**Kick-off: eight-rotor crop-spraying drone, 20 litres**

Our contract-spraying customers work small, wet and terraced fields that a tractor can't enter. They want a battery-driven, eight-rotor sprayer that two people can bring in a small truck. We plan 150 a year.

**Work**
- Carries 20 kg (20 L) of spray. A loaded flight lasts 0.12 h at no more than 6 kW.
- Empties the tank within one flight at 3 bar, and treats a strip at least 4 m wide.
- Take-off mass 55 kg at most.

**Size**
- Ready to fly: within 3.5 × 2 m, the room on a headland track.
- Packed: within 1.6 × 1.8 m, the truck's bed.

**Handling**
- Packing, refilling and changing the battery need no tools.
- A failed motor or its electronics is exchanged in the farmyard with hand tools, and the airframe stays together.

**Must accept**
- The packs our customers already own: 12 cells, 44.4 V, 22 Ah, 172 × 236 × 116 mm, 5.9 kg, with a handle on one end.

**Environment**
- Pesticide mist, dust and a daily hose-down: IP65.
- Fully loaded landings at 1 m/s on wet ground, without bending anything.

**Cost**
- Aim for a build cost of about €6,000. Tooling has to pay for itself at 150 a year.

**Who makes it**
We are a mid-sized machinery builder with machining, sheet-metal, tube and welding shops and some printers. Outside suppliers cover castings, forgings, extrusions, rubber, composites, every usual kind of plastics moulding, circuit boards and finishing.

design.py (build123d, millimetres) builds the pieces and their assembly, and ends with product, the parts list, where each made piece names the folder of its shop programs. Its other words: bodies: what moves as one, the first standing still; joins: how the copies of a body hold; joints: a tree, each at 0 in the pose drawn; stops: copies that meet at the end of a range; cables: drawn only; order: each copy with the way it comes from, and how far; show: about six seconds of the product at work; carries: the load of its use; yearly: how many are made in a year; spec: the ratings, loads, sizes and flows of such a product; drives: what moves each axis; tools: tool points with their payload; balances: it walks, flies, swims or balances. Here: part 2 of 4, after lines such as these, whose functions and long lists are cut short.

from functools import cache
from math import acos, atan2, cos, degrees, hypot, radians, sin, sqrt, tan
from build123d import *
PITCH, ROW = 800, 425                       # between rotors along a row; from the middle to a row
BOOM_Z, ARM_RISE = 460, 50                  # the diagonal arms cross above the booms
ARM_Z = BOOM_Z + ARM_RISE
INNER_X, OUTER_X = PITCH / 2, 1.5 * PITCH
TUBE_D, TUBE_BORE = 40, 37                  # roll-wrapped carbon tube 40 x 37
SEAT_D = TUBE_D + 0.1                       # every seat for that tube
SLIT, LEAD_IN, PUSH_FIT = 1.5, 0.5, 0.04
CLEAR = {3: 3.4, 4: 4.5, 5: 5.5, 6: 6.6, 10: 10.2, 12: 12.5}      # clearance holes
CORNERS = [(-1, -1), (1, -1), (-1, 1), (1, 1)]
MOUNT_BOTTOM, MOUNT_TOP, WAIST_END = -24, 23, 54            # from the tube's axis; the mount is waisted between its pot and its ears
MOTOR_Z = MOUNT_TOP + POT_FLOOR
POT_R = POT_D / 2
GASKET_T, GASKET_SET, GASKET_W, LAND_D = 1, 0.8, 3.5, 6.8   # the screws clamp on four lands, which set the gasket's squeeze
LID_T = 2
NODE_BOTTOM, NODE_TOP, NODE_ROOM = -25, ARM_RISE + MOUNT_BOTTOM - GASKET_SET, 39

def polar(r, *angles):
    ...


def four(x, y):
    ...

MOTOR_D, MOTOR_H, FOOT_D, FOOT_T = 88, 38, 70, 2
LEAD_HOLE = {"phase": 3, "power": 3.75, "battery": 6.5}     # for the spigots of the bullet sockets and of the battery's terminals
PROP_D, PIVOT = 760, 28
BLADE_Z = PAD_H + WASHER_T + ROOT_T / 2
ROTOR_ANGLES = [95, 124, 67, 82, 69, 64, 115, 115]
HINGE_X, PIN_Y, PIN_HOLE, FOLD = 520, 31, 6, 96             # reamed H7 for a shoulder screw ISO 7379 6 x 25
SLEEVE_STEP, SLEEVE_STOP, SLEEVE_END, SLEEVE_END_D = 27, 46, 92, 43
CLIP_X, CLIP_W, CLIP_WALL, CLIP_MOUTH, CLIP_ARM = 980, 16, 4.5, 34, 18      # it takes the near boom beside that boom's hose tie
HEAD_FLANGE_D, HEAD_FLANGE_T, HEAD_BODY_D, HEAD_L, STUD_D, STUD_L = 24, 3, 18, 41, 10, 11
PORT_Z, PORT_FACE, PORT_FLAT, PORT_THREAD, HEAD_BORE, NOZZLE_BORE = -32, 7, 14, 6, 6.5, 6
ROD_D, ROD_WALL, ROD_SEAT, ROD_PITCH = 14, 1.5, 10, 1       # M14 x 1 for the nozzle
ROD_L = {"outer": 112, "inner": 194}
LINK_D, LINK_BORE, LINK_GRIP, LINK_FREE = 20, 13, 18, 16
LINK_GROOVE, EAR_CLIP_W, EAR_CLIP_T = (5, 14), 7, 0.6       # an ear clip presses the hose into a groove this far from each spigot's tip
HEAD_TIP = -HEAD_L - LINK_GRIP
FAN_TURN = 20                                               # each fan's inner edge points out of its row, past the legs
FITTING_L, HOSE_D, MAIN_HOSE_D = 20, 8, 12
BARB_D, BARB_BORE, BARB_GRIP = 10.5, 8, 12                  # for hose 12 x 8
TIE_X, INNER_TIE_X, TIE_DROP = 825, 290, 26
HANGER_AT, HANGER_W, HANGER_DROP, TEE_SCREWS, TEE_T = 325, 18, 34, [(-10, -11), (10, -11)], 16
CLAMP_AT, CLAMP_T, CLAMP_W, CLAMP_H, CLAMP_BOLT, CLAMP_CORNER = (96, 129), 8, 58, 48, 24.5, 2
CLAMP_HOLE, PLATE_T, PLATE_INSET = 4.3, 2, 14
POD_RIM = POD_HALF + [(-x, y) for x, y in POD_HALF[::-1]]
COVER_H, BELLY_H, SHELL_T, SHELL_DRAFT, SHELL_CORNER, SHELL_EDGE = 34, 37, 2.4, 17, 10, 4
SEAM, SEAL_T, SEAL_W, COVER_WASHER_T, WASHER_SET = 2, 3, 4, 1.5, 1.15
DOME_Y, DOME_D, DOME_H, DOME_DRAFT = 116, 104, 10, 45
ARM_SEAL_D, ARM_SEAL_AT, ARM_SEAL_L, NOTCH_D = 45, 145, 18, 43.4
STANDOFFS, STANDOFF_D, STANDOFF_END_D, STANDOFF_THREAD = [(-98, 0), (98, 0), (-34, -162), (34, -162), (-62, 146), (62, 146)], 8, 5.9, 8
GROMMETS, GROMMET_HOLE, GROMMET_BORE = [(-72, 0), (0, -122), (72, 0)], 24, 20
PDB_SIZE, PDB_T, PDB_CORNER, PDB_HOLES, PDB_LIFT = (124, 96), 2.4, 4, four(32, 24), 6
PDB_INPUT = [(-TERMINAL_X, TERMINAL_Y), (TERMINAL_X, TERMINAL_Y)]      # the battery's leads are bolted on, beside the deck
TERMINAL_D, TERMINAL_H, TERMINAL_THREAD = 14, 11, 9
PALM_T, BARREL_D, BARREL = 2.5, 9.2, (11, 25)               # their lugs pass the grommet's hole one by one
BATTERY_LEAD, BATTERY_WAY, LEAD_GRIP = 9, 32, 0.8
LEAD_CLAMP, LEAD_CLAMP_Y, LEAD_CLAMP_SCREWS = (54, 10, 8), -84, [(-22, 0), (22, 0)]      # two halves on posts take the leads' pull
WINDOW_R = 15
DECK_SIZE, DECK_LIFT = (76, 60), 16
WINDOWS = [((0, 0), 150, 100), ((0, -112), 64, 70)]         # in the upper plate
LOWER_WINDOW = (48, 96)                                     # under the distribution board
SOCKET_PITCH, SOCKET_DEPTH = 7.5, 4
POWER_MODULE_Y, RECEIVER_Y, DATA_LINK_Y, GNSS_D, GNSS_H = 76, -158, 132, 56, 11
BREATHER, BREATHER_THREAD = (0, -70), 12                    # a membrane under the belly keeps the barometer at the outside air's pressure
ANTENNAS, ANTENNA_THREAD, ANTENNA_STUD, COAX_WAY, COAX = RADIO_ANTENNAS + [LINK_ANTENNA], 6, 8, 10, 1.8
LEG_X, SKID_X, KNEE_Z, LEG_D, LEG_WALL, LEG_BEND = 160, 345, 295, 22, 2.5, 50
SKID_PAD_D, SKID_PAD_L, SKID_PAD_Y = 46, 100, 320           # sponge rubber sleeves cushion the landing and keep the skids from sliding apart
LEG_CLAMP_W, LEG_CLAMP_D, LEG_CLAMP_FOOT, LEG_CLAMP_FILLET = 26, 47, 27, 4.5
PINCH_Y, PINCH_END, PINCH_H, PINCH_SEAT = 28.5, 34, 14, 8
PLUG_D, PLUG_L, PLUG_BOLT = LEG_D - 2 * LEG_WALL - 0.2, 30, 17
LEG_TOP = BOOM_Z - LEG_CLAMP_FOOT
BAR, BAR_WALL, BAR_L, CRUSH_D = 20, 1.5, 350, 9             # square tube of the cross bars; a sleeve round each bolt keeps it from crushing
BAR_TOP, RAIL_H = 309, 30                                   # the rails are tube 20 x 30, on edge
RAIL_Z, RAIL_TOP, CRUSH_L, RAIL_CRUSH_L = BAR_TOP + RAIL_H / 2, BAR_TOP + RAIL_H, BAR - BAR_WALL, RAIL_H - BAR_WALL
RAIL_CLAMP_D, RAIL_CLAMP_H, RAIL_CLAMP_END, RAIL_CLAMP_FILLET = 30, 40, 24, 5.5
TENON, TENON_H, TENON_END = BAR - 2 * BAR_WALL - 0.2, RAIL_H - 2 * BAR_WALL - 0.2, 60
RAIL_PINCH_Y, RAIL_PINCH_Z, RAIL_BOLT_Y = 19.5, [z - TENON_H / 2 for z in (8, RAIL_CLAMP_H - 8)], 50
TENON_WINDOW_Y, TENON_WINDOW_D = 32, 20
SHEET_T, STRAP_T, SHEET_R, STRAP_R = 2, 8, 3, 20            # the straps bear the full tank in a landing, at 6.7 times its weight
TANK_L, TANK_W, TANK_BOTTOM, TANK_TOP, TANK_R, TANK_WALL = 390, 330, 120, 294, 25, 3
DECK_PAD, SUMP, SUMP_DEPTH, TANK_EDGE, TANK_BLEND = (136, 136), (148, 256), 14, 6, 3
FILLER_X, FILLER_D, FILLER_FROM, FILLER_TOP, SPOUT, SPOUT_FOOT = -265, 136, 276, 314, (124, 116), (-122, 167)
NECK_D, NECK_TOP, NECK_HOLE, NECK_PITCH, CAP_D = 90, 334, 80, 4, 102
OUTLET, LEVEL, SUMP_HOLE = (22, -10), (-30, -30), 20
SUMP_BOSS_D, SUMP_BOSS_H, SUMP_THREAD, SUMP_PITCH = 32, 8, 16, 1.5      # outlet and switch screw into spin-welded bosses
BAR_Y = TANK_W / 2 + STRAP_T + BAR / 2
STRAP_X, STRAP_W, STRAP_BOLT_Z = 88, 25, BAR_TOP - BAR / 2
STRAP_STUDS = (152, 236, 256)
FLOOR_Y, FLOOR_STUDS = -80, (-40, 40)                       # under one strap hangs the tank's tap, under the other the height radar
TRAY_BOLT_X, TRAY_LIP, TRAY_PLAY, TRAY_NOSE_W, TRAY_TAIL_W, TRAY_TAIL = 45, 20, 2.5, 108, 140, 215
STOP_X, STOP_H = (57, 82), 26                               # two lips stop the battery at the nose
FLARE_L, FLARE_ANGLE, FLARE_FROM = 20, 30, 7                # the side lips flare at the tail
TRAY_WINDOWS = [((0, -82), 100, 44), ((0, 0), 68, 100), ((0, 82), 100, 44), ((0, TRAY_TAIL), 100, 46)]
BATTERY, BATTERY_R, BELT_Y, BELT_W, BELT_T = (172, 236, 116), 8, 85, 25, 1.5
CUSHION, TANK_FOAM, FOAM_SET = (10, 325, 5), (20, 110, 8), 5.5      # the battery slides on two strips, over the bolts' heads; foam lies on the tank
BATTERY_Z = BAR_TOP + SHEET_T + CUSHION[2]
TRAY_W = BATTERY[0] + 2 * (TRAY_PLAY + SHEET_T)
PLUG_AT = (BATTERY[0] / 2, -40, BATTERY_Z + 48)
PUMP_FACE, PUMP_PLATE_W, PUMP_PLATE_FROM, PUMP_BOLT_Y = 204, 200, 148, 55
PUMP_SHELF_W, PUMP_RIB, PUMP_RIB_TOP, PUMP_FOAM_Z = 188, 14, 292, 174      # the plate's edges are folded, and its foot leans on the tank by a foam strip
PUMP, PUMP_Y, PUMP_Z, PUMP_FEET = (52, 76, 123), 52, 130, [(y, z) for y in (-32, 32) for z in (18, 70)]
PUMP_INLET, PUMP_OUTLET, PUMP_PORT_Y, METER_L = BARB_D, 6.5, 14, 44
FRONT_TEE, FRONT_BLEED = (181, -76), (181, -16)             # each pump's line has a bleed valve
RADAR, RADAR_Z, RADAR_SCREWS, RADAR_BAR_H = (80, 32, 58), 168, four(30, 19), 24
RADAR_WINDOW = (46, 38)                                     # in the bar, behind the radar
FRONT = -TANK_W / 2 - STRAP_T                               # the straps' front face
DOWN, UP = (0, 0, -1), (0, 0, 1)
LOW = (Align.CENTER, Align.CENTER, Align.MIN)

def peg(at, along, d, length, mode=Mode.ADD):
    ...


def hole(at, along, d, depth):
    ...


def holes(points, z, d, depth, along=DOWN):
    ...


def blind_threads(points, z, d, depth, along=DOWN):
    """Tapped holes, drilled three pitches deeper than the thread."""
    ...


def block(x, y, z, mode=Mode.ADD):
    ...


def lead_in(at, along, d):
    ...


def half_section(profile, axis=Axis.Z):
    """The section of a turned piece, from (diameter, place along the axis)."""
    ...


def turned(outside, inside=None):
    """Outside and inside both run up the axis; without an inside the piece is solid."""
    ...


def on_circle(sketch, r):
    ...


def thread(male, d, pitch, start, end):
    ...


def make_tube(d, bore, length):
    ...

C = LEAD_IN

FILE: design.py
# ================================================================ spray line
def link_spigot(tip, way):
    """The grooved end that a link is pushed over, from its tip."""
    groove = [(ROD_D, LINK_GROOVE[0]), (LINK_BORE, LINK_GROOVE[0]), (LINK_BORE, LINK_GROOVE[1]), (ROD_D, LINK_GROOVE[1])]
    return [(d, tip + way * along) for d, along in [(ROD_D - 2 * C, 0), (ROD_D, C), *groove]]


HEAD_BODY = [(ROD_D, -HEAD_L), (HEAD_BODY_D, -HEAD_L), (HEAD_BODY_D, -HEAD_FLANGE_T), (HEAD_FLANGE_D, -HEAD_FLANGE_T)]
HEAD_OUTSIDE = link_spigot(HEAD_TIP, 1) + HEAD_BODY + [(HEAD_FLANGE_D, 0), (STUD_D, 0), (STUD_D, STUD_L - 1), (STUD_D - 2, STUD_L)]
STUD_THREAD = thread(True, STUD_D, 1, (0, 0, 1.5), (0, 0, STUD_L))
ROD_THREAD = thread(True, ROD_D, ROD_PITCH, (0, 0, 0), (0, 0, ROD_SEAT + 2 * ROD_PITCH))
ROD_BORE, LINK_L = ROD_D - 2 * ROD_WALL, 2 * LINK_GRIP + LINK_FREE


def rod_head(*sides):
    with BuildPart() as head:
        revolve(half_section(turned(HEAD_OUTSIDE)), Axis.Z)
        hole((0, 0, HEAD_TIP), UP, HEAD_BORE, PORT_Z + HEAD_BORE - HEAD_TIP)
        for side in sides:
            block((side * PORT_FACE, side * HEAD_BODY_D), (-HEAD_BODY_D, HEAD_BODY_D), (PORT_Z - PORT_FLAT / 2, PORT_Z + PORT_FLAT / 2), Mode.SUBTRACT)
            hole((side * PORT_FACE, 0, PORT_Z), (-side, 0, 0), PORT_THREAD, PORT_FACE)
    return head.part


def make_outer_rod_head():
    return rod_head(1)


def make_inner_rod_head():
    return rod_head(1, -1)


def drop_rod(length):
    with BuildPart() as rod:
        revolve(half_section(turned([(ROD_D, 0)] + link_spigot(length, -1)[::-1], [(ROD_BORE, 0), (ROD_BORE, length)])), Axis.Z)
    return rod.part


def make_outer_drop_rod():
    return drop_rod(ROD_L["outer"])


def make_inner_drop_rod():
    return drop_rod(ROD_L["inner"])


def make_ear_clip():
    """As pinched shut."""
    bore = LINK_D - 0.4
    with BuildPart() as clip:
        with BuildSketch():
            Circle(bore / 2 + EAR_CLIP_T)
            with Locations((bore / 2 + 1.5, 0)):
                RectangleRounded(3, 6, 1)
            Circle(bore / 2, mode=Mode.SUBTRACT)
        extrude(amount=EAR_CLIP_W / 2, both=True)
    return clip.part


def make_hose_fitting():
    with BuildPart() as fitting:
        revolve(half_section(turned([(PORT_THREAD, -4.5), (PORT_THREAD, 0), (13, 0), (13, FITTING_L - 3), (10, FITTING_L - 3), (10, FITTING_L - 1.5), (13, FITTING_L - 1.5), (13, FITTING_L)],
                                    [(3.5, -4.5), (3.5, 4), (HOSE_D, 4), (HOSE_D, FITTING_L)])), Axis.Z)
    return fitting.part


NOZZLE_SEAT, NOZZLE_TIP = -20, -37


def make_nozzle_body():
    with BuildPart() as body:
        peg((0, 0, NOZZLE_SEAT), UP, 20, ROD_SEAT - NOZZLE_SEAT)
        peg((0, 0, NOZZLE_SEAT), DOWN, 16, 9)
        peg((0, 0, -7), (1, 0, 0), 16, 18)
        peg((18, 0, -7), (1, 0, 0), 24, 14)                 # the anti-drip valve's cap
        hole((0, 0, 0), UP, ROD_D, ROD_SEAT)                # its swivel nut, drawn as one with it
        hole((0, 0, 0), DOWN, NOZZLE_BORE, 29)
    return body.part


def make_nozzle_cap():
    """Its fan spreads along x."""
    with BuildPart() as cap:
        peg((0, 0, NOZZLE_SEAT), DOWN, 24, 13)
        block((-18, 18), (-3, 3), (NOZZLE_SEAT - 11, NOZZLE_SEAT - 1))
        peg((0, 0, NOZZLE_TIP), UP, 10, 5)
        hole((0, 0, NOZZLE_SEAT), DOWN, 16 - PUSH_FIT, 9)
        hole((0, 0, NOZZLE_SEAT), DOWN, NOZZLE_BORE, 14)
        hole((0, 0, NOZZLE_TIP), UP, 1.2, 5)
        block((-5, 5), (-0.5, 0.5), (NOZZLE_TIP, NOZZLE_TIP + 1.5), Mode.SUBTRACT)
    return cap.part


def make_hose_tie():
    with BuildPart() as tie:
        with BuildSketch(Plane.YZ.offset(-2.4)):
            for grow, mode in ((1.3, Mode.ADD), (0, Mode.SUBTRACT)):
                Circle(TUBE_D / 2 + grow, mode=mode)
                with Locations((0, -TIE_DROP)):
                    Circle(HOSE_D / 2 + 1 + grow, mode=mode)
        extrude(amount=4.8)
    return tie.part


TEE_REACH = 24


def push_in_body(branch):
    """An 8 mm push-in body that lies on z = 0, with its run along x and two mounting eyes."""
    mid = TEE_T / 2
    with BuildPart() as body:
        peg((-TEE_REACH, 0, mid), (1, 0, 0), TEE_T - 1, 2 * TEE_REACH)
        peg((0, 0, mid), (0, -1, 0), 13, TEE_REACH)
        for x, y in TEE_SCREWS:
            peg((x, y, 0), UP, 8, TEE_T)
            block((x * 0.3, x), (0, y), (mid - 2, mid + 2))
        if not branch:
            block((-10, 10), (-TEE_REACH - 5, -TEE_REACH), (mid - 2, mid + 2))          # the bleed tap's handle
        holes(TEE_SCREWS, TEE_T, CLEAR[3], TEE_T)
        hole((-TEE_REACH, 0, mid), (1, 0, 0), HOSE_D, 2 * TEE_REACH)
        if branch:
            hole((0, 0, mid), (0, -1, 0), HOSE_D, TEE_REACH)
    return body.part


def make_hose_tee():
    return push_in_body(True)


def make_bleed_valve():
    return push_in_body(False)


# ================================================================ pod; z from the arms' plane
def arm_frame(sx, sy):
    """x runs out along a diagonal arm."""
    return Location((0, sy * (ROW - INNER_X), 0), degrees(atan2(sy, sx)))


def point(place, *p):
    return tuple(round(v, 3) for v in (place * Location(Vector(*p))).position)


ARM_FRAMES = [arm_frame(*corner) for corner in CORNERS]
CLAMP_BOLTS = [point(arm, s, side * CLAMP_BOLT, 0)[:2] for arm in ARM_FRAMES for s in CLAMP_AT for side in (-1, 1)]
ARM_KEYS = [point(arm, CLAMP_AT[1], 0, 0)[:2] for arm in ARM_FRAMES]
LEAD_POSTS = [(x, y + LEAD_CLAMP_Y) for x, y in LEAD_CLAMP_SCREWS]
ALONG_X = Rot(0, 90, 0)


def pod_outline(inset, corner):
    with BuildSketch() as outline:
        Polygon(*POD_RIM, align=None)
        if inset:
            offset(amount=-inset, kind=Kind.INTERSECTION)
        if corner:
            fillet(outline.vertices(), corner)
    return outline.sketch


@cache
def shell_form(height, wall, dome, start=SEAM / 2):
    """The faceted form of cover or belly, rim downward; with a wall, the room inside it."""
    slope = tan(radians(SHELL_DRAFT))
    with BuildPart() as form:
        loft([Plane.XY.offset(z) * pod_outline(wall / cos(radians(SHELL_DRAFT)) + z * slope, 0) for z in (start, height - wall)], ruled=True)
        fillet([e for e in form.edges() if e.bounding_box().size.Z > 1], SHELL_CORNER - wall)
        fillet(form.edges().group_by(Axis.Z)[-1], SHELL_EDGE - wall)
        if dome:
            foot = DOME_D / 2 - wall * tan(radians((90 - DOME_DRAFT) / 2))
            with Locations((0, DOME_Y, height - wall)):
                Cone(foot, foot - DOME_H * tan(radians(DOME_DRAFT)), DOME_H, align=LOW)
    return form.part


def shell(height, dome):
    with BuildPart() as part:
        add(shell_form(height, 0, dome))
        add(shell_form(height, SHELL_T, dome, -1), mode=Mode.SUBTRACT)
        for arm in ARM_FRAMES:
            hole(point(arm, ARM_SEAL_AT - 15, 0, 0), arm.x_axis.direction, NOTCH_D, 50)
        holes(STANDOFFS, height, CLEAR[3], SHELL_T)
        if not dome:
            holes(GROMMETS, height, GROMMET_HOLE, SHELL_T)
            holes([BREATHER], height, CLEAR[BREATHER_THREAD], SHELL_T)
            holes([(-x, y) for x, y in ANTENNAS], height, CLEAR[ANTENNA_THREAD], SHELL_T)
    return part.part


def make_pod_cover():
    return shell(COVER_H, True)


def make_pod_belly():
    """Drawn as it is formed, rim downward; it is turned over about y when fitted."""
    return shell(BELLY_H, False)


def rim_seal(toward):
    """The strip of the rim's seal that lies that way, between two arms."""
    with BuildSketch() as band:
        add(pod_outline(0, SHELL_CORNER))
        add(pod_outline(SEAL_W, SHELL_CORNER - SEAL_W), mode=Mode.SUBTRACT)
        with Locations(*ARM_FRAMES):
            Rectangle(2 * ARM_SEAL_AT, ARM_SEAL_D, align=(Align.MIN, Align.CENTER), mode=Mode.SUBTRACT)
    with BuildPart() as seal:
        extrude(band.faces().sort_by(Axis((0, 0, 0), toward))[-1], SEAL_T, dir=UP)
    return seal.part


def make_side_seal():
    return rim_seal((1, 0, 0))


def make_nose_seal():
    return rim_seal((0, -1, 0))


def make_tail_seal():
    return rim_seal((0, 1, 0))


def make_arm_seal():
    return make_tube(ARM_SEAL_D, TUBE_D, ARM_SEAL_L)


def pod_plate():
    extrude(pod_outline(PLATE_INSET, 6), PLATE_T, dir=UP)
    holes(CLAMP_BOLTS, PLATE_T, CLEAR[4], PLATE_T)
    holes(STANDOFFS, PLATE_T, STANDOFF_END_D + 0.1, PLATE_T)


def make_lower_plate():
    with BuildPart() as plate:
        pod_plate()
        holes(PDB_HOLES + LEAD_POSTS, PLATE_T, CLEAR[3], PLATE_T)
        holes(GROMMETS[::2], PLATE_T, GROMMET_HOLE, PLATE_T)
        holes(GROMMETS[1:2], PLATE_T, BATTERY_WAY, PLATE_T)
        holes(ANTENNAS, PLATE_T, COAX_WAY, PLATE_T)
        with BuildSketch():
            RectangleRounded(*LOWER_WINDOW, WINDOW_R)
        extrude(amount=PLATE_T, mode=Mode.SUBTRACT)
    return plate.part


def make_upper_plate():
    with BuildPart() as plate:
        pod_plate()
        holes(ARM_KEYS, PLATE_T, CLEAR[3], PLATE_T)
        with BuildSketch():
            for centre, length, width in WINDOWS:
                with Locations(centre):
                    RectangleRounded(length, width, WINDOW_R)
        extrude(amount=PLATE_T, mode=Mode.SUBTRACT)
    return plate.part


def make_controller_deck():
    with BuildPart() as deck:
        with BuildSketch():
            RectangleRounded(*DECK_SIZE, 6)
        extrude(amount=PLATE_T)
        holes(PDB_HOLES, PLATE_T, CLEAR[3], PLATE_T)
    return deck.part


def make_arm_clamp():
    """The arm runs along z; the bolt on the slit side draws the ring shut."""
    with BuildPart() as clamp:
        with BuildSketch():
            RectangleRounded(CLAMP_W, CLAMP_H, CLAMP_CORNER)
            Circle(SEAT_D / 2, mode=Mode.SUBTRACT)
            Rectangle(CLAMP_W, SLIT, align=(Align.MIN, Align.CENTER), mode=Mode.SUBTRACT)
        extrude(amount=CLAMP_T / 2, both=True)
        lead_in((0, 0, CLAMP_T / 2), DOWN, SEAT_D)
        for side in (-1, 1):
            hole((side * CLAMP_BOLT, CLAMP_H / 2, 0), (0, -1, 0), CLAMP_HOLE, CLAMP_H)
        hole((0, CLAMP_H / 2, 0), (0, -1, 0), 3, CLAMP_H / 2)                   # for the key screw
    return clamp.part


STANDOFF_ENDS = (SHELL_T - BELLY_H, COVER_H - SHELL_T)
STANDOFF_OUTSIDE = [(STANDOFF_END_D - 0.6, STANDOFF_ENDS[0]), (STANDOFF_END_D, STANDOFF_ENDS[0] + 0.3), (STANDOFF_END_D, -CLAMP_H / 2), (STANDOFF_D, -CLAMP_H / 2),
                    (STANDOFF_D, CLAMP_H / 2), (STANDOFF_END_D, CLAMP_H / 2), (STANDOFF_END_D, STANDOFF_ENDS[1] - 0.3), (STANDOFF_END_D - 0.6, STANDOFF_ENDS[1])]


def make_standoff():
    """Its shoulders space the plates; its ends pass through them and carry cover and belly."""
    with BuildPart() as standoff:
        revolve(half_section(turned(STANDOFF_OUTSIDE)), Axis.Z)
        blind_threads([(0, 0)], STANDOFF_ENDS[1], 3, STANDOFF_THREAD)
        blind_threads([(0, 0)], STANDOFF_ENDS[0], 3, STANDOFF_THREAD, UP)
    return standoff.part


def make_distribution_board():
    with BuildPart() as board:
        with BuildSketch():
            RectangleRounded(*PDB_SIZE, PDB_CORNER)
        extrude(amount=PDB_T)
        holes(PDB_HOLES, PDB_T, 3.2, PDB_T)
        holes(PDB_INPUT, PDB_T, LEAD_HOLE["battery"], PDB_T)
    return board.part


def make_power_terminal():
    """z from the board's top."""
    with BuildPart() as terminal:
        peg((0, 0, 0), UP, TERMINAL_D, TERMINAL_H)
        peg((0, 0, 0), DOWN, LEAD_HOLE["battery"] - 0.1, PDB_T)
        hole((0, 0, TERMINAL_H), DOWN, 6, TERMINAL_THREAD)
    return terminal.part


def make_cable_lug():
    """z from its palm's underside; the lead leaves toward -y."""
    start, end = BARREL
    with BuildPart() as lug:
        peg((0, 0, 0), UP, TERMINAL_D, PALM_T)
        block((-BARREL_D / 2, BARREL_D / 2), (-start - 2, 0), (0, PALM_T))
        peg((0, -start, BARREL_D / 2), (0, -1, 0), BARREL_D, end - start)
        hole((0, -end, BARREL_D / 2), (0, 1, 0), 7, end - start - 2)
        hole((0, 0, 0), UP, 6.4, PALM_T)
    return lug.part


def make_lead_clamp():
    """One of two like halves; z from the face on which they meet."""
    length, width, height = LEAD_CLAMP
    with BuildPart() as clamp:
        with BuildSketch():
            SlotOverall(length, width)
        extrude(amount=height)
        for x, _ in PDB_INPUT:
            hole((x, -width / 2, 0), (0, 1, 0), BATTERY_LEAD - LEAD_GRIP, width)
            for side in (-1, 1):
                lead_in((x, side * width / 2, 0), (0, -side, 0), BATTERY_LEAD - LEAD_GRIP)
        holes(LEAD_CLAMP_SCREWS, height, CLEAR[3], height)
    return clamp.part


def make_module(size, sockets, end_sockets=0):
    """A cased electronic unit, with keyed sockets in its sides and ends."""
    length, width, height = size
    with BuildPart() as case:
        with BuildSketch():
            RectangleRounded(length, width, 4)
        extrude(amount=height)
        chamfer(case.edges().group_by(Axis.Z)[-1], 1)
        with Locations((0, 0, height / 2)), GridLocations(SOCKET_PITCH, width, sockets, 2):
            Box(SOCKET_PITCH - 2, 2 * SOCKET_DEPTH, 4, mode=Mode.SUBTRACT)
        if end_sockets:
            with Locations((0, 0, height / 2)), GridLocations(length, SOCKET_PITCH, 2, end_sockets):
                Box(2 * SOCKET_DEPTH, SOCKET_PITCH - 2, 4, mode=Mode.SUBTRACT)
    return case.part


def make_satellite_receiver():
    with BuildPart() as puck:
        Cylinder(GNSS_D / 2, GNSS_H, align=LOW)
        fillet(puck.edges().sort_by(Axis.Z)[-1], 4)
    return puck.part


def make_grommet(leads):
    """Its membrane is pierced a little under each lead's size."""
    # It is split, to go round leads that have their plugs on; the shut split is left off
    with BuildPart() as grommet:
        lip = GROMMET_HOLE + 3
        revolve(half_section(turned([(lip, -2), (lip, 0), (GROMMET_HOLE, 0), (GROMMET_HOLE, SHELL_T), (lip, SHELL_T), (GROMMET_HOLE - 1, SHELL_T + 2)],
                                    [(GROMMET_BORE, -2), (GROMMET_BORE, SHELL_T + 2)])), Axis.Z)
        peg((0, 0, 0), UP, GROMMET_BORE, SHELL_T)
        for d, x, y in leads:
            hole((x, y, 0), UP, d - 0.3, SHELL_T)
    return grommet.part


def make_breather():
    """z from the belly's underside, on which it seals with its own O-ring."""
    with BuildPart() as breather:
        with BuildSketch():
            RegularPolygon(8.5, 6, major_radius=False)
        extrude(amount=-6)
        peg((0, 0, 0), UP, BREATHER_THREAD, 9)
        hole((0, 0, 9), DOWN, 6, 13)
        hole((0, -9, -3), (0, 1, 0), 2, 18)                 # the membrane behind these ports is left off
    return breather.part


def make_antenna(d, length):
    """z from the belly's underside, on which it seals with its own O-ring."""
    with BuildPart() as antenna:
        peg((0, 0, 0), DOWN, d, length)
        fillet(antenna.edges().sort_by(Axis.Z)[0], 3)
        peg((0, 0, 0), UP, ANTENNA_THREAD, ANTENNA_STUD)
    return antenna.part


# ================================================================ landing gear and tank frame
def leg_clamp_section():
    with BuildSketch() as section:
        Circle(LEG_CLAMP_D / 2)
        Rectangle(PINCH_END, PINCH_H, align=(Align.MIN, Align.CENTER))
        Rectangle(LEG_D + 2, LEG_CLAMP_FOOT, align=(Align.CENTER, Align.MAX))
        fillet([v for v in on_circle(section, LEG_CLAMP_D / 2) if abs(v.Y) > 1], LEG_CLAMP_FILLET)
    return section.sketch


def make_leg_clamp():
    end = -LEG_CLAMP_FOOT - PLUG_L
    with BuildPart() as clamp:
        extrude(Plane.YZ * leg_clamp_section(), LEG_CLAMP_W / 2, both=True)
        revolve(half_section(turned([(PLUG_D - 2 * C, end), (PLUG_D, end + C), (PLUG_D, -LEG_CLAMP_FOOT)])), Axis.Z)
        hole((LEG_CLAMP_W / 2, 0, 0), (-1, 0, 0), SEAT_D, LEG_CLAMP_W)
        lead_in((LEG_CLAMP_W / 2, 0, 0), (-1, 0, 0), SEAT_D)
        block((-LEG_CLAMP_W, LEG_CLAMP_W), (0, PINCH_END), (-SLIT / 2, SLIT / 2), Mode.SUBTRACT)
        hole((0, PINCH_Y, 0), DOWN, CLEAR[4], PINCH_H)
        hole((0, PINCH_Y, -PINCH_H / 2), DOWN, PINCH_SEAT, PINCH_H)
        hole((0, PINCH_Y, 0), UP, 4, PINCH_H)
        hole((0, -LEG_D, -LEG_CLAMP_FOOT - PLUG_BOLT), (0, 1, 0), CLEAR[4], 2 * LEG_D)
    return clamp.part


LEG_HALF = [(LEG_X, -ROW, LEG_TOP), (LEG_X, -ROW, KNEE_Z), (SKID_X, -ROW, SKID_PAD_D / 2)]
LEG_PATH = LEG_HALF + [(x, -y, z) for x, y, z in LEG_HALF[::-1]]


def make_leg():
    """Both legs of one side and their skid, bent from one tube."""
    with BuildPart() as leg:
        with BuildLine() as path:
            FilletPolyline(*LEG_PATH, radius=LEG_BEND)
        with BuildSketch(Plane(origin=LEG_PATH[0], z_dir=DOWN)):
            Circle(LEG_D / 2)
            Circle(LEG_D / 2 - LEG_WALL, mode=Mode.SUBTRACT)
        sweep(path=path.wire())
        hole((LEG_X, -ROW - LEG_D, LEG_TOP - PLUG_BOLT), (0, 1, 0), CLEAR[4], 2 * (ROW + LEG_D))
    return leg.part


RAIL_HALF = ROW - RAIL_CLAMP_D / 2 - 2
RAIL_HOLES = (-BAR_Y, -PUMP_BOLT_Y, PUMP_BOLT_Y, BAR_Y)


def make_rail():
    """The sleeves go in from above, which leaves the face in tension its small holes."""
    with BuildPart() as rail:
        Box(BAR, 2 * RAIL_HALF, RAIL_H)
        Box(BAR - 2 * BAR_WALL, 2 * RAIL_HALF, RAIL_H - 2 * BAR_WALL, mode=Mode.SUBTRACT)
        holes([(0, y) for y in RAIL_HOLES], RAIL_H / 2, CLEAR[5], RAIL_H)
        holes([(0, y) for y in RAIL_HOLES], RAIL_H / 2, CRUSH_D + 0.1, BAR_WALL)
        for side in (-1, 1):
            hole((-BAR / 2, side * (ROW - RAIL_BOLT_Y), 0), (1, 0, 0), CLEAR[5], BAR)
    return rail.part


def rail_clamp_outline(tenon):
    with BuildSketch() as outline:
        Circle(RAIL_CLAMP_D / 2)
        Rectangle(PINCH_H, RAIL_CLAMP_END, align=(Align.CENTER, Align.MIN))
        if tenon:
            Rectangle(TENON, TENON_END, align=(Align.CENTER, Align.MAX))
            chamfer(outline.vertices().group_by(Axis.Y)[0], 2 * C)
        fillet([v for v in on_circle(outline, RAIL_CLAMP_D / 2) if abs(v.Y) > 1], RAIL_CLAMP_FILLET)
    return outline.sketch


def make_rail_clamp():
    """The leg runs along z, the rail toward -y; z from the rail's middle."""
    bottom = -TENON_H / 2
    with BuildPart() as clamp:
        extrude(Plane.XY.offset(bottom) * rail_clamp_outline(True), TENON_H, dir=UP)
        extrude(Plane.XY.offset(bottom) * rail_clamp_outline(False), RAIL_CLAMP_H, dir=UP)
        hole((0, 0, bottom), UP, LEG_D + 0.2, RAIL_CLAMP_H)
        lead_in((0, 0, bottom), UP, LEG_D + 0.2)
        for y, d in ((RAIL_BOLT_Y, CLEAR[5]), (TENON_WINDOW_Y, TENON_WINDOW_D)):
            hole((-TENON / 2, -y, 0), (1, 0, 0), d, TENON)
        block((-SLIT / 2, SLIT / 2), (0, RAIL_CLAMP_END), (bottom, bottom + RAIL_CLAMP_H), Mode.SUBTRACT)
        for z in RAIL_PINCH_Z:
            hole((0, RAIL_PINCH_Y, z), (1, 0, 0), CLEAR[4], PINCH_H)
            hole((0, RAIL_PINCH_Y, z), (-1, 0, 0), 4, PINCH_H)
    return clamp.part


BAR_HOLES = (-LEG_X, -TRAY_BOLT_X, TRAY_BOLT_X, LEG_X)


def make_cross_bar():
    with BuildPart() as bar:
        Box(BAR_L, BAR, BAR)
        Box(BAR_L, BAR - 2 * BAR_WALL, BAR - 2 * BAR_WALL, mode=Mode.SUBTRACT)
        holes([(x, 0) for x in BAR_HOLES], BAR / 2, CLEAR[5], BAR)
        holes([(x, 0) for x in BAR_HOLES], -BAR / 2, CRUSH_D + 0.1, BAR_WALL, UP)
        for x in (-STRAP_X, STRAP_X):
            hole((x, -BAR / 2, 0), (0, 1, 0), CLEAR[5], BAR)
            hole((x, -BAR / 2, 0), (0, 1, 0), CRUSH_D + 0.1, BAR_WALL)
    return bar.part


def channel(width, bottom, top, thick, bend=SHEET_R):
    """A U of sheet, by its outside sizes."""
    with BuildSketch() as section:
        for wall, mode in ((0, Mode.ADD), (thick, Mode.SUBTRACT)):
            with Locations((0, top)):
                RectangleRounded(width - 2 * wall, 2 * (top - bottom - wall), bend + thick - wall, mode=mode)
        with Locations((0, top)):
            Rectangle(2 * width, 2 * top, align=(Align.CENTER, Align.MIN), mode=Mode.SUBTRACT)
    return section.sketch


STRAP_TOP = BAR_TOP - 1


def make_tank_strap():
    with BuildPart() as strap:
        extrude(Plane.YZ * channel(TANK_W + 2 * STRAP_T, TANK_BOTTOM - STRAP_T, STRAP_TOP, STRAP_T, STRAP_R), STRAP_W / 2, both=True)
        hole((0, FRONT, STRAP_BOLT_Z), (0, 1, 0), CLEAR[5], -2 * FRONT)
        for z in STRAP_STUDS:
            hole((0, FRONT, z), (0, 1, 0), 4, STRAP_T)
        holes([(0, FLOOR_Y + y) for y in FLOOR_STUDS], TANK_BOTTOM, 4, STRAP_T)
    return strap.part


TRAY_FRONT, TRAY_BACK = SHEET_R - BATTERY[1] / 2, BATTERY[1] / 2          # where the floor's flat begins and ends
LIP_FROM, FLARE_AT = TRAY_FRONT + 2, TRAY_BACK + 4


def tray_floor():
    with BuildSketch() as floor:
        with Locations((0, TRAY_FRONT)):
            Rectangle(TRAY_W - 2 * (SHEET_R + SHEET_T), TRAY_BACK - TRAY_FRONT, align=(Align.CENTER, Align.MIN))
        RectangleRounded(TRAY_NOSE_W, BAR_Y + BAR / 2, 6, align=(Align.CENTER, Align.MAX))
        RectangleRounded(TRAY_TAIL_W, TRAY_TAIL, 6, align=(Align.CENTER, Align.MIN))
        for centre, length, width in TRAY_WINDOWS:
            with Locations(centre):
                RectangleRounded(length, width, 10, mode=Mode.SUBTRACT)
        with Locations(*[(0, side * (BATTERY[1] / 2 + 2)) for side in (-1, 1)]):
            Rectangle(BELT_W + 2, 4, mode=Mode.SUBTRACT)
        with Locations(*four(TRAY_BOLT_X, BAR_Y)):
            Circle(CLEAR[5] / 2, mode=Mode.SUBTRACT)
    return floor.sketch

def make_battery_tray():
    """A floor with two side lips, whose tails flare, and two stops at the nose."""
    with BuildPart() as tray:
        extrude(Plane.XZ.offset(-TRAY_BACK) * channel(TRAY_W, 0, TRAY_LIP, SHEET_T), TRAY_BACK - LIP_FROM, dir=(0, -1, 0))
        block((SHEET_R + SHEET_T - TRAY_W / 2, TRAY_W / 2 - SHEET_R - SHEET_T), (LIP_FROM, TRAY_BACK), (0, SHEET_T), Mode.SUBTRACT)
        extrude(tray_floor(), SHEET_T, dir=UP)
        with BuildPart() as ends:
            with BuildSketch(Plane.YZ.offset(STOP_X[0])):
                add(channel(BATTERY[1] + 2 * SHEET_T, 0, STOP_H, SHEET_T))
                with Locations((TRAY_FRONT, 0)):
                    Rectangle(BATTERY[1], 2 * STOP_H, align=(Align.MAX, Align.CENTER), mode=Mode.INTERSECT)
            extrude(amount=STOP_X[1] - STOP_X[0])
            with BuildSketch(Plane.XY.offset(FLARE_FROM)):
                with BuildLine():
                    lip = Line((TRAY_W / 2, TRAY_BACK), (TRAY_W / 2, FLARE_AT))
                    bend = JernArc(lip @ 1, (0, 1), SHEET_R, -FLARE_ANGLE)
                    PolarLine(bend @ 1, FLARE_L, 90 - FLARE_ANGLE)
                    offset(amount=SHEET_T, side=Side.LEFT)
                make_face()
            extrude(amount=TRAY_LIP - FLARE_FROM)
            mirror(ends.part, Plane.YZ)
    return tray.part


PUMP_SCREWS = [(side * PUMP_Y + y, PUMP_Z + z) for side in (-1, 1) for y, z in PUMP_FEET]
FRONT_TEE_SCREWS = [(u - y, v + x) for u, v in (FRONT_TEE, FRONT_BLEED) for x, y in TEE_SCREWS]
PUMP_WINDOW = (246, 156, 66)                                # height of its middle, width, height


def make_pump_plate():
    with BuildPart() as plate:
        with BuildSketch(Plane.XZ):
            for wall, mode in ((0, Mode.ADD), (SHEET_T, Mode.SUBTRACT)):
                with Locations((PUMP_FACE - wall, BAR_TOP - wall)):
                    RectangleRounded(PUMP_FACE, BAR_TOP, SHEET_R + SHEET_T - wall, align=(Align.MAX, Align.MAX), mode=mode)
        extrude(amount=PUMP_SHELF_W / 2, both=True)
        block((PUMP_PLATE_FROM, PUMP_FACE), (-PUMP_PLATE_W, PUMP_PLATE_W), (PUMP_Z, BAR_TOP), Mode.INTERSECT)
        extrude(Plane((PUMP_FACE - SHEET_T, 0, PUMP_Z), (0, -1, 0), UP) * channel(PUMP_PLATE_W, 0, PUMP_RIB, SHEET_T), PUMP_RIB_TOP - PUMP_Z, dir=UP)
        with BuildSketch(Plane.YZ.offset(PUMP_FACE)):
            with Locations((0, PUMP_WINDOW[0])):
                RectangleRounded(*PUMP_WINDOW[1:], WINDOW_R)
            with Locations(*PUMP_SCREWS):
                Circle(CLEAR[4] / 2)
        extrude(amount=-SHEET_T, mode=Mode.SUBTRACT)
        holes([(LEG_X, -PUMP_BOLT_Y), (LEG_X, PUMP_BOLT_Y)], BAR_TOP, CLEAR[5], SHEET_T)
        holes(FRONT_TEE_SCREWS, BAR_TOP, CLEAR[3], SHEET_T)
    return plate.part


def make_radar_bar():
    """y from the straps' lowest studs."""
    with BuildPart() as bar:
        with BuildSketch() as outline:
            Rectangle(2 * STRAP_X + STRAP_W, RADAR_BAR_H, align=(Align.CENTER, Align.CENTER))
            with Locations((0, RADAR_Z - STRAP_STUDS[0])):
                Rectangle(RADAR[0], RADAR[2] + 8)
            fillet(outline.vertices(), 2)
            with Locations((0, RADAR_Z - STRAP_STUDS[0])):
                RectangleRounded(*RADAR_WINDOW, 6, mode=Mode.SUBTRACT)
        extrude(amount=SHEET_T)
        holes([(-STRAP_X, 0), (STRAP_X, 0)], SHEET_T, CLEAR[4], SHEET_T)
        holes([(x, y + RADAR_Z - STRAP_STUDS[0]) for x, y in RADAR_SCREWS], SHEET_T, CLEAR[3], SHEET_T)
    return bar.part


# ================================================================ tank
def creases(part):
    """The edges at which two faces meet at an angle."""
    def turn(edge):
        normals = [face.normal_at(edge.position_at(0.5)) for face in part.faces() if edge in face.edges()]
        return normals[0].get_angle(normals[-1])
    return [edge for edge in part.edges() if turn(edge) > 3]


@cache
def tank_form(wall):
    """The tank's outside; with a wall, the room inside it."""
    foot_x, foot_z = SPOUT_FOOT
    knee = (FILLER_FROM + FILLER_TOP) / 2
    slant = hypot(FILLER_X - foot_x, knee - foot_z) / (knee - foot_z)
    with BuildPart() as form:
        block((wall - TANK_L / 2, TANK_L / 2 - wall), (wall - TANK_W / 2, TANK_W / 2 - wall), (TANK_BOTTOM + wall, TANK_TOP - wall))
        fillet(form.edges(), TANK_R - wall)
        for (length, width), low, high in ((DECK_PAD, TANK_TOP - 30, BAR_TOP - FOAM_SET), (SUMP, TANK_BOTTOM - SUMP_DEPTH, TANK_BOTTOM + 30)):
            with BuildPart():
                block((wall - length / 2, length / 2 - wall), (wall - width / 2, width / 2 - wall), (low + wall, high - wall))
                fillet(edges(), TANK_EDGE - wall)
        for x, z in (SPOUT_FOOT, (FILLER_X, knee)):
            with BuildSketch(Plane.XY.offset(z)), Locations((x, 0)):
                Ellipse(SPOUT[0] / 2 - wall * slant, SPOUT[1] / 2 - wall)
        loft(ruled=True)
        with BuildPart():
            peg((FILLER_X, 0, FILLER_FROM + wall), UP, FILLER_D - 2 * wall, FILLER_TOP - FILLER_FROM - 2 * wall)
            fillet(edges().filter_by(GeomType.CIRCLE), 12 - wall)
        fillet(creases(form.part), TANK_BLEND + wall)
    return form.part


def make_tank():
    with BuildPart() as tank:
        add(tank_form(0))
        add(tank_form(TANK_WALL), mode=Mode.SUBTRACT)
        hole((FILLER_X, 0, FILLER_TOP), DOWN, NECK_HOLE, TANK_WALL)
        holes([OUTLET, LEVEL], TANK_BOTTOM - SUMP_DEPTH, SUMP_HOLE, TANK_WALL, UP)
    return tank.part


def make_filler_neck():
    """z from its rim; its flange is spin-welded to the tank."""
    seat = FILLER_TOP - NECK_TOP
    with BuildPart() as neck:
        revolve(half_section(turned([(NECK_HOLE, seat - 5), (NECK_HOLE, seat), (CAP_D, seat), (CAP_D, seat + 2), (NECK_D, seat + 2), (NECK_D, 0)],
                                    [(NECK_HOLE - 6, seat - 5), (NECK_HOLE - 6, seat + 2), (NECK_HOLE - 2, 0)])), Axis.Z)
    return neck.part


def make_tank_cap():
    """z from the neck's rim."""
    with BuildPart() as cap:
        peg((0, 0, -17), UP, CAP_D, 22)
        fillet(cap.edges().sort_by(Axis.Z)[-1], 4)
        peg((0, 0, 5), UP, 22, 3)                           # the breather
        hole((0, 0, 0), DOWN, NECK_D, 17)
        holes(polar(CAP_D / 2 + 4, *range(0, 360, 30)), 5, 12, 19)
    return cap.part


def make_tank_boss():
    """z from the sump's underside, to which its flange is spin-welded; its spigot ends flush with the floor, so that the sump empties."""
    with BuildPart() as boss:
        revolve(half_section(turned([(SUMP_BOSS_D - 6, -SUMP_BOSS_H), (SUMP_BOSS_D - 6, -3), (SUMP_BOSS_D, -3), (SUMP_BOSS_D, 0), (SUMP_HOLE, 0), (SUMP_HOLE, TANK_WALL)],
                                    [(SUMP_THREAD, -SUMP_BOSS_H), (SUMP_THREAD, TANK_WALL)])), Axis.Z)
    return boss.part


OUTLET_DROP, BARB_REACH, SUMP_STEM_L, SUMP_HEXAGON = 12, 28, SUMP_BOSS_H + TANK_WALL, (22, 5)


def sump_stem():
    """The thread and hexagon by which a fitting is screwed into its boss; z from the boss's face."""
    with BuildSketch() as hexagon:
        RegularPolygon(SUMP_HEXAGON[0] / 2, 6, major_radius=False)
    extrude(hexagon.sketch, SUMP_HEXAGON[1], dir=DOWN)
    peg((0, 0, 0), UP, SUMP_THREAD, SUMP_STEM_L)


def make_tank_outlet():
    # The elbow swivels on its stem; the two are drawn as one
    with BuildPart() as outlet:
        sump_stem()
        peg((0, 0, 0), DOWN, 18, OUTLET_DROP + 8)
        peg((0, 0, -OUTLET_DROP), (1, 0, 0), BARB_D, BARB_REACH)
        hole((0, 0, SUMP_STEM_L), DOWN, 10, SUMP_STEM_L + OUTLET_DROP + 5)
        hole((0, 0, -OUTLET_DROP), (1, 0, 0), BARB_BORE, BARB_REACH)
    return outlet.part


def floor_lug(z):
    """The lug by which a unit hangs on the two studs under a strap, whose underside lies at z."""
    block((-8, 8), (FLOOR_STUDS[0] - 7, FLOOR_STUDS[1] + 7), (z - 3, z))
    holes([(0, y) for y in FLOOR_STUDS], z, CLEAR[4], 3)


TAP_DROP, TAP_BALL, TAP_STEM, TAP_BODY, TAP_DRAIN = SUMP_DEPTH + SUMP_BOSS_H + OUTLET_DROP - STRAP_T, 17, 6, 24, 20


def make_tank_tap():
    """A three-way ball tap: from the tank at +y, to the strainer at -y, to drain downward."""
    with BuildPart() as tap:
        peg((-TAP_BODY / 2, 0, 0), (1, 0, 0), TAP_BODY, TAP_BODY)
        block((-6, 6), (-8, 8), (0, TAP_DROP))
        floor_lug(TAP_DROP)
        peg((0, -BARB_REACH, 0), (0, 1, 0), BARB_D, 2 * BARB_REACH)
        peg((0, 0, -TAP_DRAIN), UP, BARB_D, TAP_DRAIN - BARB_D / 2 - 1)
        Sphere(TAP_BALL / 2 + 0.05, rotation=(0, 90, 0), mode=Mode.SUBTRACT)
        hole((0, -BARB_REACH, 0), (0, 1, 0), BARB_BORE, 2 * BARB_REACH)
        hole((0, 0, 0), DOWN, BARB_BORE, TAP_DRAIN)
        hole((0, 0, 0), (1, 0, 0), TAP_STEM + 0.1, TAP_BODY)
    return tap.part


def make_tap_ball():
    """As drawn it feeds the pumps; a quarter turn one way shuts the tank and empties the strainer, the other way it drains the tank."""
    with BuildPart() as ball:
        Sphere(TAP_BALL / 2, rotation=(0, 90, 0))
        peg((0, 0, 0), (1, 0, 0), TAP_STEM, TAP_BODY / 2 + 2)
        block((TAP_BODY / 2 + 2, TAP_BODY / 2 + 14), (-16, 16), (-3, 3))
        hole((0, -TAP_BALL, 0), (0, 1, 0), BARB_BORE, 2 * TAP_BALL)
        hole((0, 0, 0), UP, BARB_BORE - 0.5, TAP_BALL)
    return ball.part


HEIGHT_RADAR, HEIGHT_RADAR_X = (40, 56, 18), -8


def make_height_radar():
    """z from the strap's underside; it looks down, beside the sump."""
    with BuildPart() as radar:
        with BuildSketch(), Locations((HEIGHT_RADAR_X, 0)):
            RectangleRounded(*HEIGHT_RADAR[:2], 6)
        extrude(amount=-HEIGHT_RADAR[2])
        chamfer(radar.edges().group_by(Axis.Z)[0], 2)
        floor_lug(0)
    return radar.part


def make_level_switch():
    with BuildPart() as switch:
        sump_stem()
        peg((0, 0, 0), UP, 13, 38)
    return switch.part


PUMP_AXIS, PUMP_CAN, PUMP_BODY = PUMP[0] / 2 + 1, 62, PUMP[2] - 15


def make_pump():
    """x from its foot, z from the motor's end; the head and its two ports are on top."""
    with BuildPart() as pump:
        with BuildSketch(Plane.XY.offset(PUMP_CAN)), Locations((PUMP_AXIS, 0)):
            RectangleRounded(PUMP[0] - 2, 54, 10)
        extrude(amount=PUMP_BODY - PUMP_CAN)
        peg((PUMP_AXIS, 0, 0), UP, PUMP[0] - 6, PUMP_CAN)
        block((0, 8), (-PUMP[1] / 2, PUMP[1] / 2), (10, 78))
        for y, d in ((-PUMP_PORT_Y, PUMP_INLET), (PUMP_PORT_Y, PUMP_OUTLET)):
            peg((PUMP_AXIS, y, PUMP_BODY), UP, d, PUMP[2] - PUMP_BODY)
            hole((PUMP_AXIS, y, PUMP[2]), DOWN, d - 2, 24)
        hole((PUMP_AXIS, 0, PUMP[2] - 26), UP, 40, 4)       # the diaphragm's chamber
        hole((PUMP_AXIS, 0, 0), UP, 6.05, 88)
        hole((PUMP_AXIS, 0, 13), UP, 25, 38)
        hole((PUMP_AXIS, 0, 69), UP, 24, 12)
        for y, z in PUMP_FEET:
            hole((0, y, z), (1, 0, 0), 4, 8)
    return pump.part


def make_pump_rotor():
    with BuildPart() as rotor:
        peg((0, 0, 1), UP, 6, 87)
        peg((0, 0, 14), UP, 24, 36)
        peg((1.5, 0, 71), UP, 19, 8)                        # the eccentric
    return rotor.part


def make_flow_meter():
    """z from its inlet, which is pushed over the pump's outlet."""
    with BuildPart() as meter:
        peg((0, 0, 0), UP, 13, METER_L)
        peg((-8, 0, METER_L / 2 + 3), (1, 0, 0), 22, 18)
        hole((0, 0, 0), UP, PUMP_OUTLET - PUSH_FIT, METER_L)
        hole((0, 0, METER_L), DOWN, HOSE_D, 10)
    return meter.part


def stud_lug():
    """The lug by which a unit hangs on the two upper studs of a strap; x and y from the strap's face."""
    block((-STRAP_W / 2, STRAP_W / 2), (-3, 0), (STRAP_STUDS[1] - 24, STRAP_STUDS[2] + 8))
    for z in STRAP_STUDS[1:]:
        hole((0, 0, z), (0, -1, 0), CLEAR[4], 3)


STRAINER_Y, STRAINER_Z, STRAINER_PORT_Z, STRAINER_PORTS = -36, (134, 226), 214, (-9, 9)


def make_line_strainer():
    low, high = STRAINER_Z
    with BuildPart() as strainer:
        peg((0, STRAINER_Y, low), UP, 46, 64)
        fillet(strainer.edges().sort_by(Axis.Z)[0], 8)
        peg((0, STRAINER_Y, low + 56), UP, 50, 10)
        peg((0, STRAINER_Y, low + 64), UP, 40, high - low - 64)
        block((-10, 10), (STRAINER_Y, -2), (high - 14, high))
        stud_lug()
        peg((0, STRAINER_Y, low), DOWN, BARB_D, BARB_GRIP + 2)
        for y in STRAINER_PORTS:
            peg((0, STRAINER_Y + y, STRAINER_PORT_Z), (1, 0, 0), BARB_D, 36)
            hole((0, STRAINER_Y + y, STRAINER_PORT_Z), (1, 0, 0), BARB_BORE, 36)
        hole((0, STRAINER_Y, low + 4), UP, 34, high - low - 8)
        hole((0, STRAINER_Y, low - BARB_GRIP - 2), UP, BARB_BORE, BARB_GRIP + 6)
    return strainer.part


CAMERA_X, CAMERA_Z, CAMERA_DEPTH = (-50, -12), (132, 232), 36


def make_camera():
    mid = sum(CAMERA_X) / 2
    with BuildPart() as camera:
        block(CAMERA_X, (-CAMERA_DEPTH, -3), CAMERA_Z)
        fillet(camera.edges().filter_by(Axis.Y), 5)
        block((mid, 0), (-6, 0), (CAMERA_Z[1] - 20, CAMERA_Z[1] - 4))
        stud_lug()
        for z, d in ((CAMERA_Z[1] - 26, 22), (CAMERA_Z[0] + 26, 30)):           # lens and lamp
            peg((mid, -CAMERA_DEPTH, z), (0, -1, 0), d, 5)
            hole((mid, -CAMERA_DEPTH - 5, z), (0, 1, 0), d - 5, 2)
    return camera.part


def make_radar():
    """z from its back."""
    width, depth, height = RADAR
    with BuildPart() as radar:
        with BuildSketch():
            RectangleRounded(width, height, 8)
        extrude(amount=depth)
        chamfer(radar.edges().group_by(Axis.Z)[-1], 4)
        block((-34, 34), (height / 2 - 1, height / 2 + 3), (0, depth + 4))      # visor
        holes(RADAR_SCREWS, 0, 3, 8, UP)
    return radar.part


BATTERY_SOCKET, HANDLE = (14, 30, 16), (112, 36, 16)        # the handle is on its tail


def make_battery():
    length, width, height = BATTERY
    with BuildPart() as battery:
        Box(*BATTERY, align=LOW)
        fillet(battery.edges(), BATTERY_R)
        for side in (-1, 1):
            with BuildSketch(Plane.XZ.offset(side * width / 2)), Locations((0, height / 2)):
                RectangleRounded(length - 40, height - 32, 14)
            extrude(amount=2, both=True, mode=Mode.SUBTRACT)
        with Locations((PLUG_AT[0], PLUG_AT[1], PLUG_AT[2] - BATTERY_Z)):
            Box(2 * BATTERY_SOCKET[0], *BATTERY_SOCKET[1:], mode=Mode.SUBTRACT)
        with BuildSketch(Plane.XY.offset(0.7 * height)), Locations((0, width / 2 - 2)):
            RectangleRounded(HANDLE[0], 2 * HANDLE[1], 14)
            RectangleRounded(HANDLE[0] - 18, 2 * HANDLE[1] - 18, 5, mode=Mode.SUBTRACT)
            Rectangle(length, width, align=(Align.CENTER, Align.MAX), mode=Mode.SUBTRACT)
        extrude(amount=HANDLE[2] / 2, both=True)
    return battery.part


PLUG_BODY = (34, 38, 44)


def make_battery_plug():
    """x from the battery's side; the leads leave upward."""
    with BuildPart() as plug:
        block((0, PLUG_BODY[0]), (-PLUG_BODY[1] / 2, PLUG_BODY[1] / 2), (-14, PLUG_BODY[2] - 14))
        fillet(plug.edges().filter_by(Axis.Y).group_by(Axis.X)[-1], 6)
        Box(BATTERY_SOCKET[0], BATTERY_SOCKET[1] + PUSH_FIT, BATTERY_SOCKET[2] + PUSH_FIT, align=(Align.MAX, Align.CENTER, Align.CENTER))
    return plug.part


def make_battery_belt():
    height = BATTERY_Z - BAR_TOP + BATTERY[2]
    with BuildPart() as belt:
        with BuildSketch(Plane.XZ):
            for grow, mode in ((BELT_T, Mode.ADD), (0, Mode.SUBTRACT)):
                with BuildSketch(mode=mode) as loop:
                    side = [(TRAY_W / 2 + grow, -grow), (TRAY_W / 2 + grow, TRAY_LIP + 2), (BATTERY[0] / 2 + grow, height / 2), (BATTERY[0] / 2 + grow, height + grow)]
                    Polygon(*side, *[(-x, z) for x, z in side[::-1]], align=None)
                    fillet(loop.vertices().group_by(Axis.Y)[0], SHEET_R + SHEET_T + grow)
                    fillet(loop.vertices().group_by(Axis.Y)[-1], BATTERY_R + grow)
        extrude(amount=BELT_W / 2, both=True)
    return belt.part


def make_lengthwise_belt():
    """Through two slots of the tray and over the other belts, it holds the battery against the stops."""
    height = BATTERY_Z - BAR_TOP + BATTERY[2]
    with BuildPart() as belt:
        with BuildSketch(Plane.YZ):
            for grow, mode in ((BELT_T, Mode.ADD), (0, Mode.SUBTRACT)):
                with BuildSketch(mode=mode) as loop:
                    with Locations((0, height / 2)):
                        Rectangle(BATTERY[1] + 2 * grow, height + 2 * (BELT_T + grow))
                    fillet(loop.vertices().group_by(Axis.Y)[0], BELT_T + grow)
                    fillet(loop.vertices().group_by(Axis.Y)[-1], BATTERY_R + BELT_T + grow)
        extrude(amount=BELT_W / 2, both=True)
    return belt.part


# ================================================================ standard parts
def key_socket(top, across, depth):
    with BuildSketch(Plane.XY.offset(top)) as key:
        RegularPolygon(across / 2, 6, major_radius=False)
    extrude(key.sketch, depth, dir=DOWN, mode=Mode.SUBTRACT)


def make_cap_screw(d, length):
    """ISO 4762."""
    head, key = {3: (5.5, 2.5), 4: (7, 3), 5: (8.5, 4), 6: (10, 5)}[d]
    with BuildPart() as screw:
        peg((0, 0, 0), UP, head, d)
        peg((0, 0, 0), DOWN, d, length)
        key_socket(d, key, 0.55 * d)
    return screw.part


def make_button_screw(d, length):
    """ISO 7380."""
    head, key = {3: (5.7, 2), 4: (7.6, 2.5), 5: (9.5, 3), 6: (10.5, 4)}[d]
    with BuildPart() as screw:
        revolve(half_section(turned([(d, -length), (d, 0), (head, 0), (head, 0.1 * d), (0.85 * head, 0.3 * d), (0.55 * head, 0.55 * d)])), Axis.Z)
        key_socket(0.55 * d, key, 0.35 * d)
    return screw.part


def make_countersunk_screw(d, length):
    """ISO 10642."""
    with BuildPart() as screw:
        revolve(half_section(turned([(d, -length), (d, -0.62 * d), (2.24 * d, 0)])), Axis.Z)
        key_socket(0, d - 2, 0.44 * d)
    return screw.part


def make_set_screw(d, length):
    """ISO 4026."""
    with BuildPart() as screw:
        peg((0, 0, 0), DOWN, d, length)
        key_socket(0, d / 2, d / 2)
    return screw.part


def make_nut(d, across, height, collar=0):
    with BuildPart() as nut:
        with BuildSketch():
            RegularPolygon(across / 2, 6, major_radius=False)
        extrude(amount=height)
        if collar:
            peg((0, 0, height), UP, 0.94 * across, collar)
        hole((0, 0, 0), UP, d, height + collar)
    return nut.part


def make_lock_nut(d):
    """ISO 10511."""
    return make_nut(d, *{3: (5.5, 2.4, 1.5), 4: (7, 3.2, 1.8), 5: (8, 4.7, 1.5), 6: (10, 5.2, 1.8)}[d])


def make_tapping_screw(d, length):
    with BuildPart() as screw:
        peg((0, 0, 0), UP, 5.6, 2.2)
        peg((0, 0, 0), DOWN, d, length)
    return screw.part


def make_stud(d, length):
    with BuildPart() as stud:
        peg((0, 0, 0), UP, d, length)
    return stud.part


# ================================================================ where everything stands
def toward(at, way):
    """A place whose z points that way: a screw's head, or a nut's top."""
    return Plane(origin=at, z_dir=way).location


def pattern(places, points, z, way=UP):
    return [place * toward((x, y, z), way) for place in places for x, y in points]


def lifted(places, z):
    return [place * Pos(0, 0, z) for place in places]


FLIP = Rot(180, 0, 0)
ROTORS = [(x, y) for y in (-ROW, ROW) for x in (-OUTER_X, -INNER_X, INNER_X, OUTER_X)]
OUTER, INNER = [0, 3, 4, 7], [1, 2, 5, 6]                   # the rotors of each kind, in the order of CORNERS
MOUNTS = [Location((x, y, BOOM_Z), 90 + 90 * x / OUTER_X) if k in OUTER else Location((x, y, ARM_Z), degrees(atan2(-y / ROW, -x / INNER_X)))
          for k, (x, y) in enumerate(ROTORS)]
MOTORS = lifted(MOUNTS, MOTOR_Z)
SPINDLES = [Location((x, y, motor.position.Z), angle) for (x, y), motor, angle in zip(ROTORS, MOTORS, ROTOR_ANGLES)]
HUBS = lifted(SPINDLES, MOTOR_H)
BLADES = [[hub * Rot(0, 0, turn) * Pos(PIVOT, 0, BLADE_Z) for turn in (0, 180)] for hub in HUBS]
NODES = [Pos(sx * INNER_X, sy * ROW, BOOM_Z) for sx, sy in CORNERS]
HINGES = [Plane((sx * HINGE_X, sy * ROW, BOOM_Z), (sx, 0, 0), (0, 0, -sx * sy)).location for sx, sy in CORNERS]
BORES = [Plane((sx * HINGE_X, sy * ROW, BOOM_Z), (0, sx, 0), (sx, 0, 0)).location for sx, sy in CORNERS]      # z out along a boom, y up
PINS = [Pos(sx * HINGE_X, sy * (ROW - PIN_Y), BOOM_Z) for sx, sy in CORNERS]
LIDS = lifted([MOUNTS[k] for k in OUTER], MOUNT_BOTTOM - GASKET_SET - LID_T)
INNER_HEADS = lifted(NODES, NODE_BOTTOM)
LINKS = lifted(LIDS + INNER_HEADS, -HEAD_L - LINK_L)
EAR_CLIPS = [link * Pos(0, 0, LINK_L / 2 + side * (LINK_FREE + sum(LINK_GROOVE)) / 2) for link in LINKS for side in (-1, 1)]
FANS = [-sx * sy * FAN_TURN for sx, sy in CORNERS]
ROD_ENDS = ([lid * Location((0, 0, HEAD_TIP - LINK_FREE - ROD_L["outer"]), fan) for lid, fan in zip(LIDS, FANS)]
            + [head * Location((0, 0, HEAD_TIP - LINK_FREE - ROD_L["inner"]), fan - 90 * sy) for head, fan, (_, sy) in zip(INNER_HEADS, FANS, CORNERS)])
CAPS = [Location(end.position, fan) for end, fan in zip(ROD_ENDS, 2 * FANS)]
FITTINGS = [head * toward((side * PORT_FACE, 0, PORT_Z), (side, 0, 0)) for heads, sides in ((LIDS, (1,)), (INNER_HEADS, (-1, 1))) for head in heads for side in sides]
POD = Pos(0, 0, ARM_Z)
ARMS = [POD * arm for arm in ARM_FRAMES]
PLATE_TOP = CLAMP_H / 2 + PLATE_T
COVER_SEATS = pattern([POD], STANDOFFS, COVER_H) + pattern([POD], STANDOFFS, -BELLY_H, DOWN)
PDB_Z = PDB_LIFT - CLAMP_H / 2
DECK_Z = PDB_Z + PDB_T + DECK_LIFT
TERMINALS = [POD * Pos(x, y, PDB_Z + PDB_T) for x, y in PDB_INPUT]
LEAD_GRIP_AT = POD * Pos(0, LEAD_CLAMP_Y, DECK_LIFT + LEAD_CLAMP[2] - CLAMP_H / 2)
HANGERS = [arm * Pos(HANGER_AT, 0, 0) for arm in ARMS[2:]]
HANGER_TEES = [hanger * Pos(0, 0, -HANGER_DROP) * FLIP * Pos(0, -TEE_SCREWS[0][1], 0) for hanger in HANGERS]
CLIPS = [Location((sx * CLIP_X, ROW, BOOM_Z), 180) for sx in (-1, 1)]
PINCH_RINGS = CLIPS + HANGERS
LEG_CLAMPS = [Location((sx * LEG_X, sy * ROW, BOOM_Z), 90 + 90 * sy) for sx, sy in CORNERS]
RAIL_CLAMPS = [Location((sx * LEG_X, sy * ROW, RAIL_Z), 90 - 90 * sy) for sx, sy in CORNERS]
SIDES = [Rot(0, 0, 180), Rot(0, 0, 0)]
BARS = [side * Pos(0, -BAR_Y, STRAP_BOLT_Z) for side in SIDES[::-1]]
PUMPS = [Pos(PUMP_FACE, side * PUMP_Y, PUMP_Z) for side in (-1, 1)]
METERS = [pump * Pos(PUMP_AXIS, PUMP_PORT_Y, PUMP_BODY + 3) for pump in PUMPS]
TEE, BLEED = [Location((*place, BAR_TOP), 90) for place in (FRONT_TEE, FRONT_BLEED)]
STUDS = [(sx * STRAP_X, z) for sx in (-1, 1) for z in STRAP_STUDS]
UNDER_STRAPS = [Pos(sx * STRAP_X, FLOOR_Y, TANK_BOTTOM - STRAP_T) for sx in (-1, 1)]
UNDER_STUDS = pattern(UNDER_STRAPS, [(0, y) for y in FLOOR_STUDS], STRAP_T, DOWN)
TAP = UNDER_STRAPS[1] * Pos(0, 0, -TAP_DROP)
PUMP_BOLTS = [(LEG_X, sy * PUMP_BOLT_Y) for sy in (-1, 1)]
RADAR_FACE = Plane((0, FRONT, RADAR_Z), (1, 0, 0), (0, -1, 0)).location
SUMP_Z = TANK_BOTTOM - SUMP_DEPTH
BOSS_FACE = SUMP_Z - SUMP_BOSS_H
BOOM_L = OUTER_X - POT_R - HINGE_X - SLEEVE_STOP
CROSS_L = 2 * (INNER_X - POT_R)
ARM_END = INNER_X * sqrt(2) - POT_R


def copies(piece, places):
    return [place * piece for place in places]


if __name__ == "__main__":
    assembly = Compound(children=[
        POD * Pos(0, 0, -PLATE_TOP) * make_lower_plate(),  # Lower plate-1
        POD * Pos(0, 0, CLAMP_H / 2) * make_upper_plate(),  # Upper plate-1
        *copies(make_standoff(), pattern([POD], STANDOFFS, 0)),  # Standoff
        *copies(make_arm_clamp(), [arm * Plane.YZ.offset(s).location for arm in ARMS for s in CLAMP_AT]),  # Arm clamp
        *copies(make_cap_screw(4, 60), pattern([POD], CLAMP_BOLTS, PLATE_TOP)),  # Arm bolt
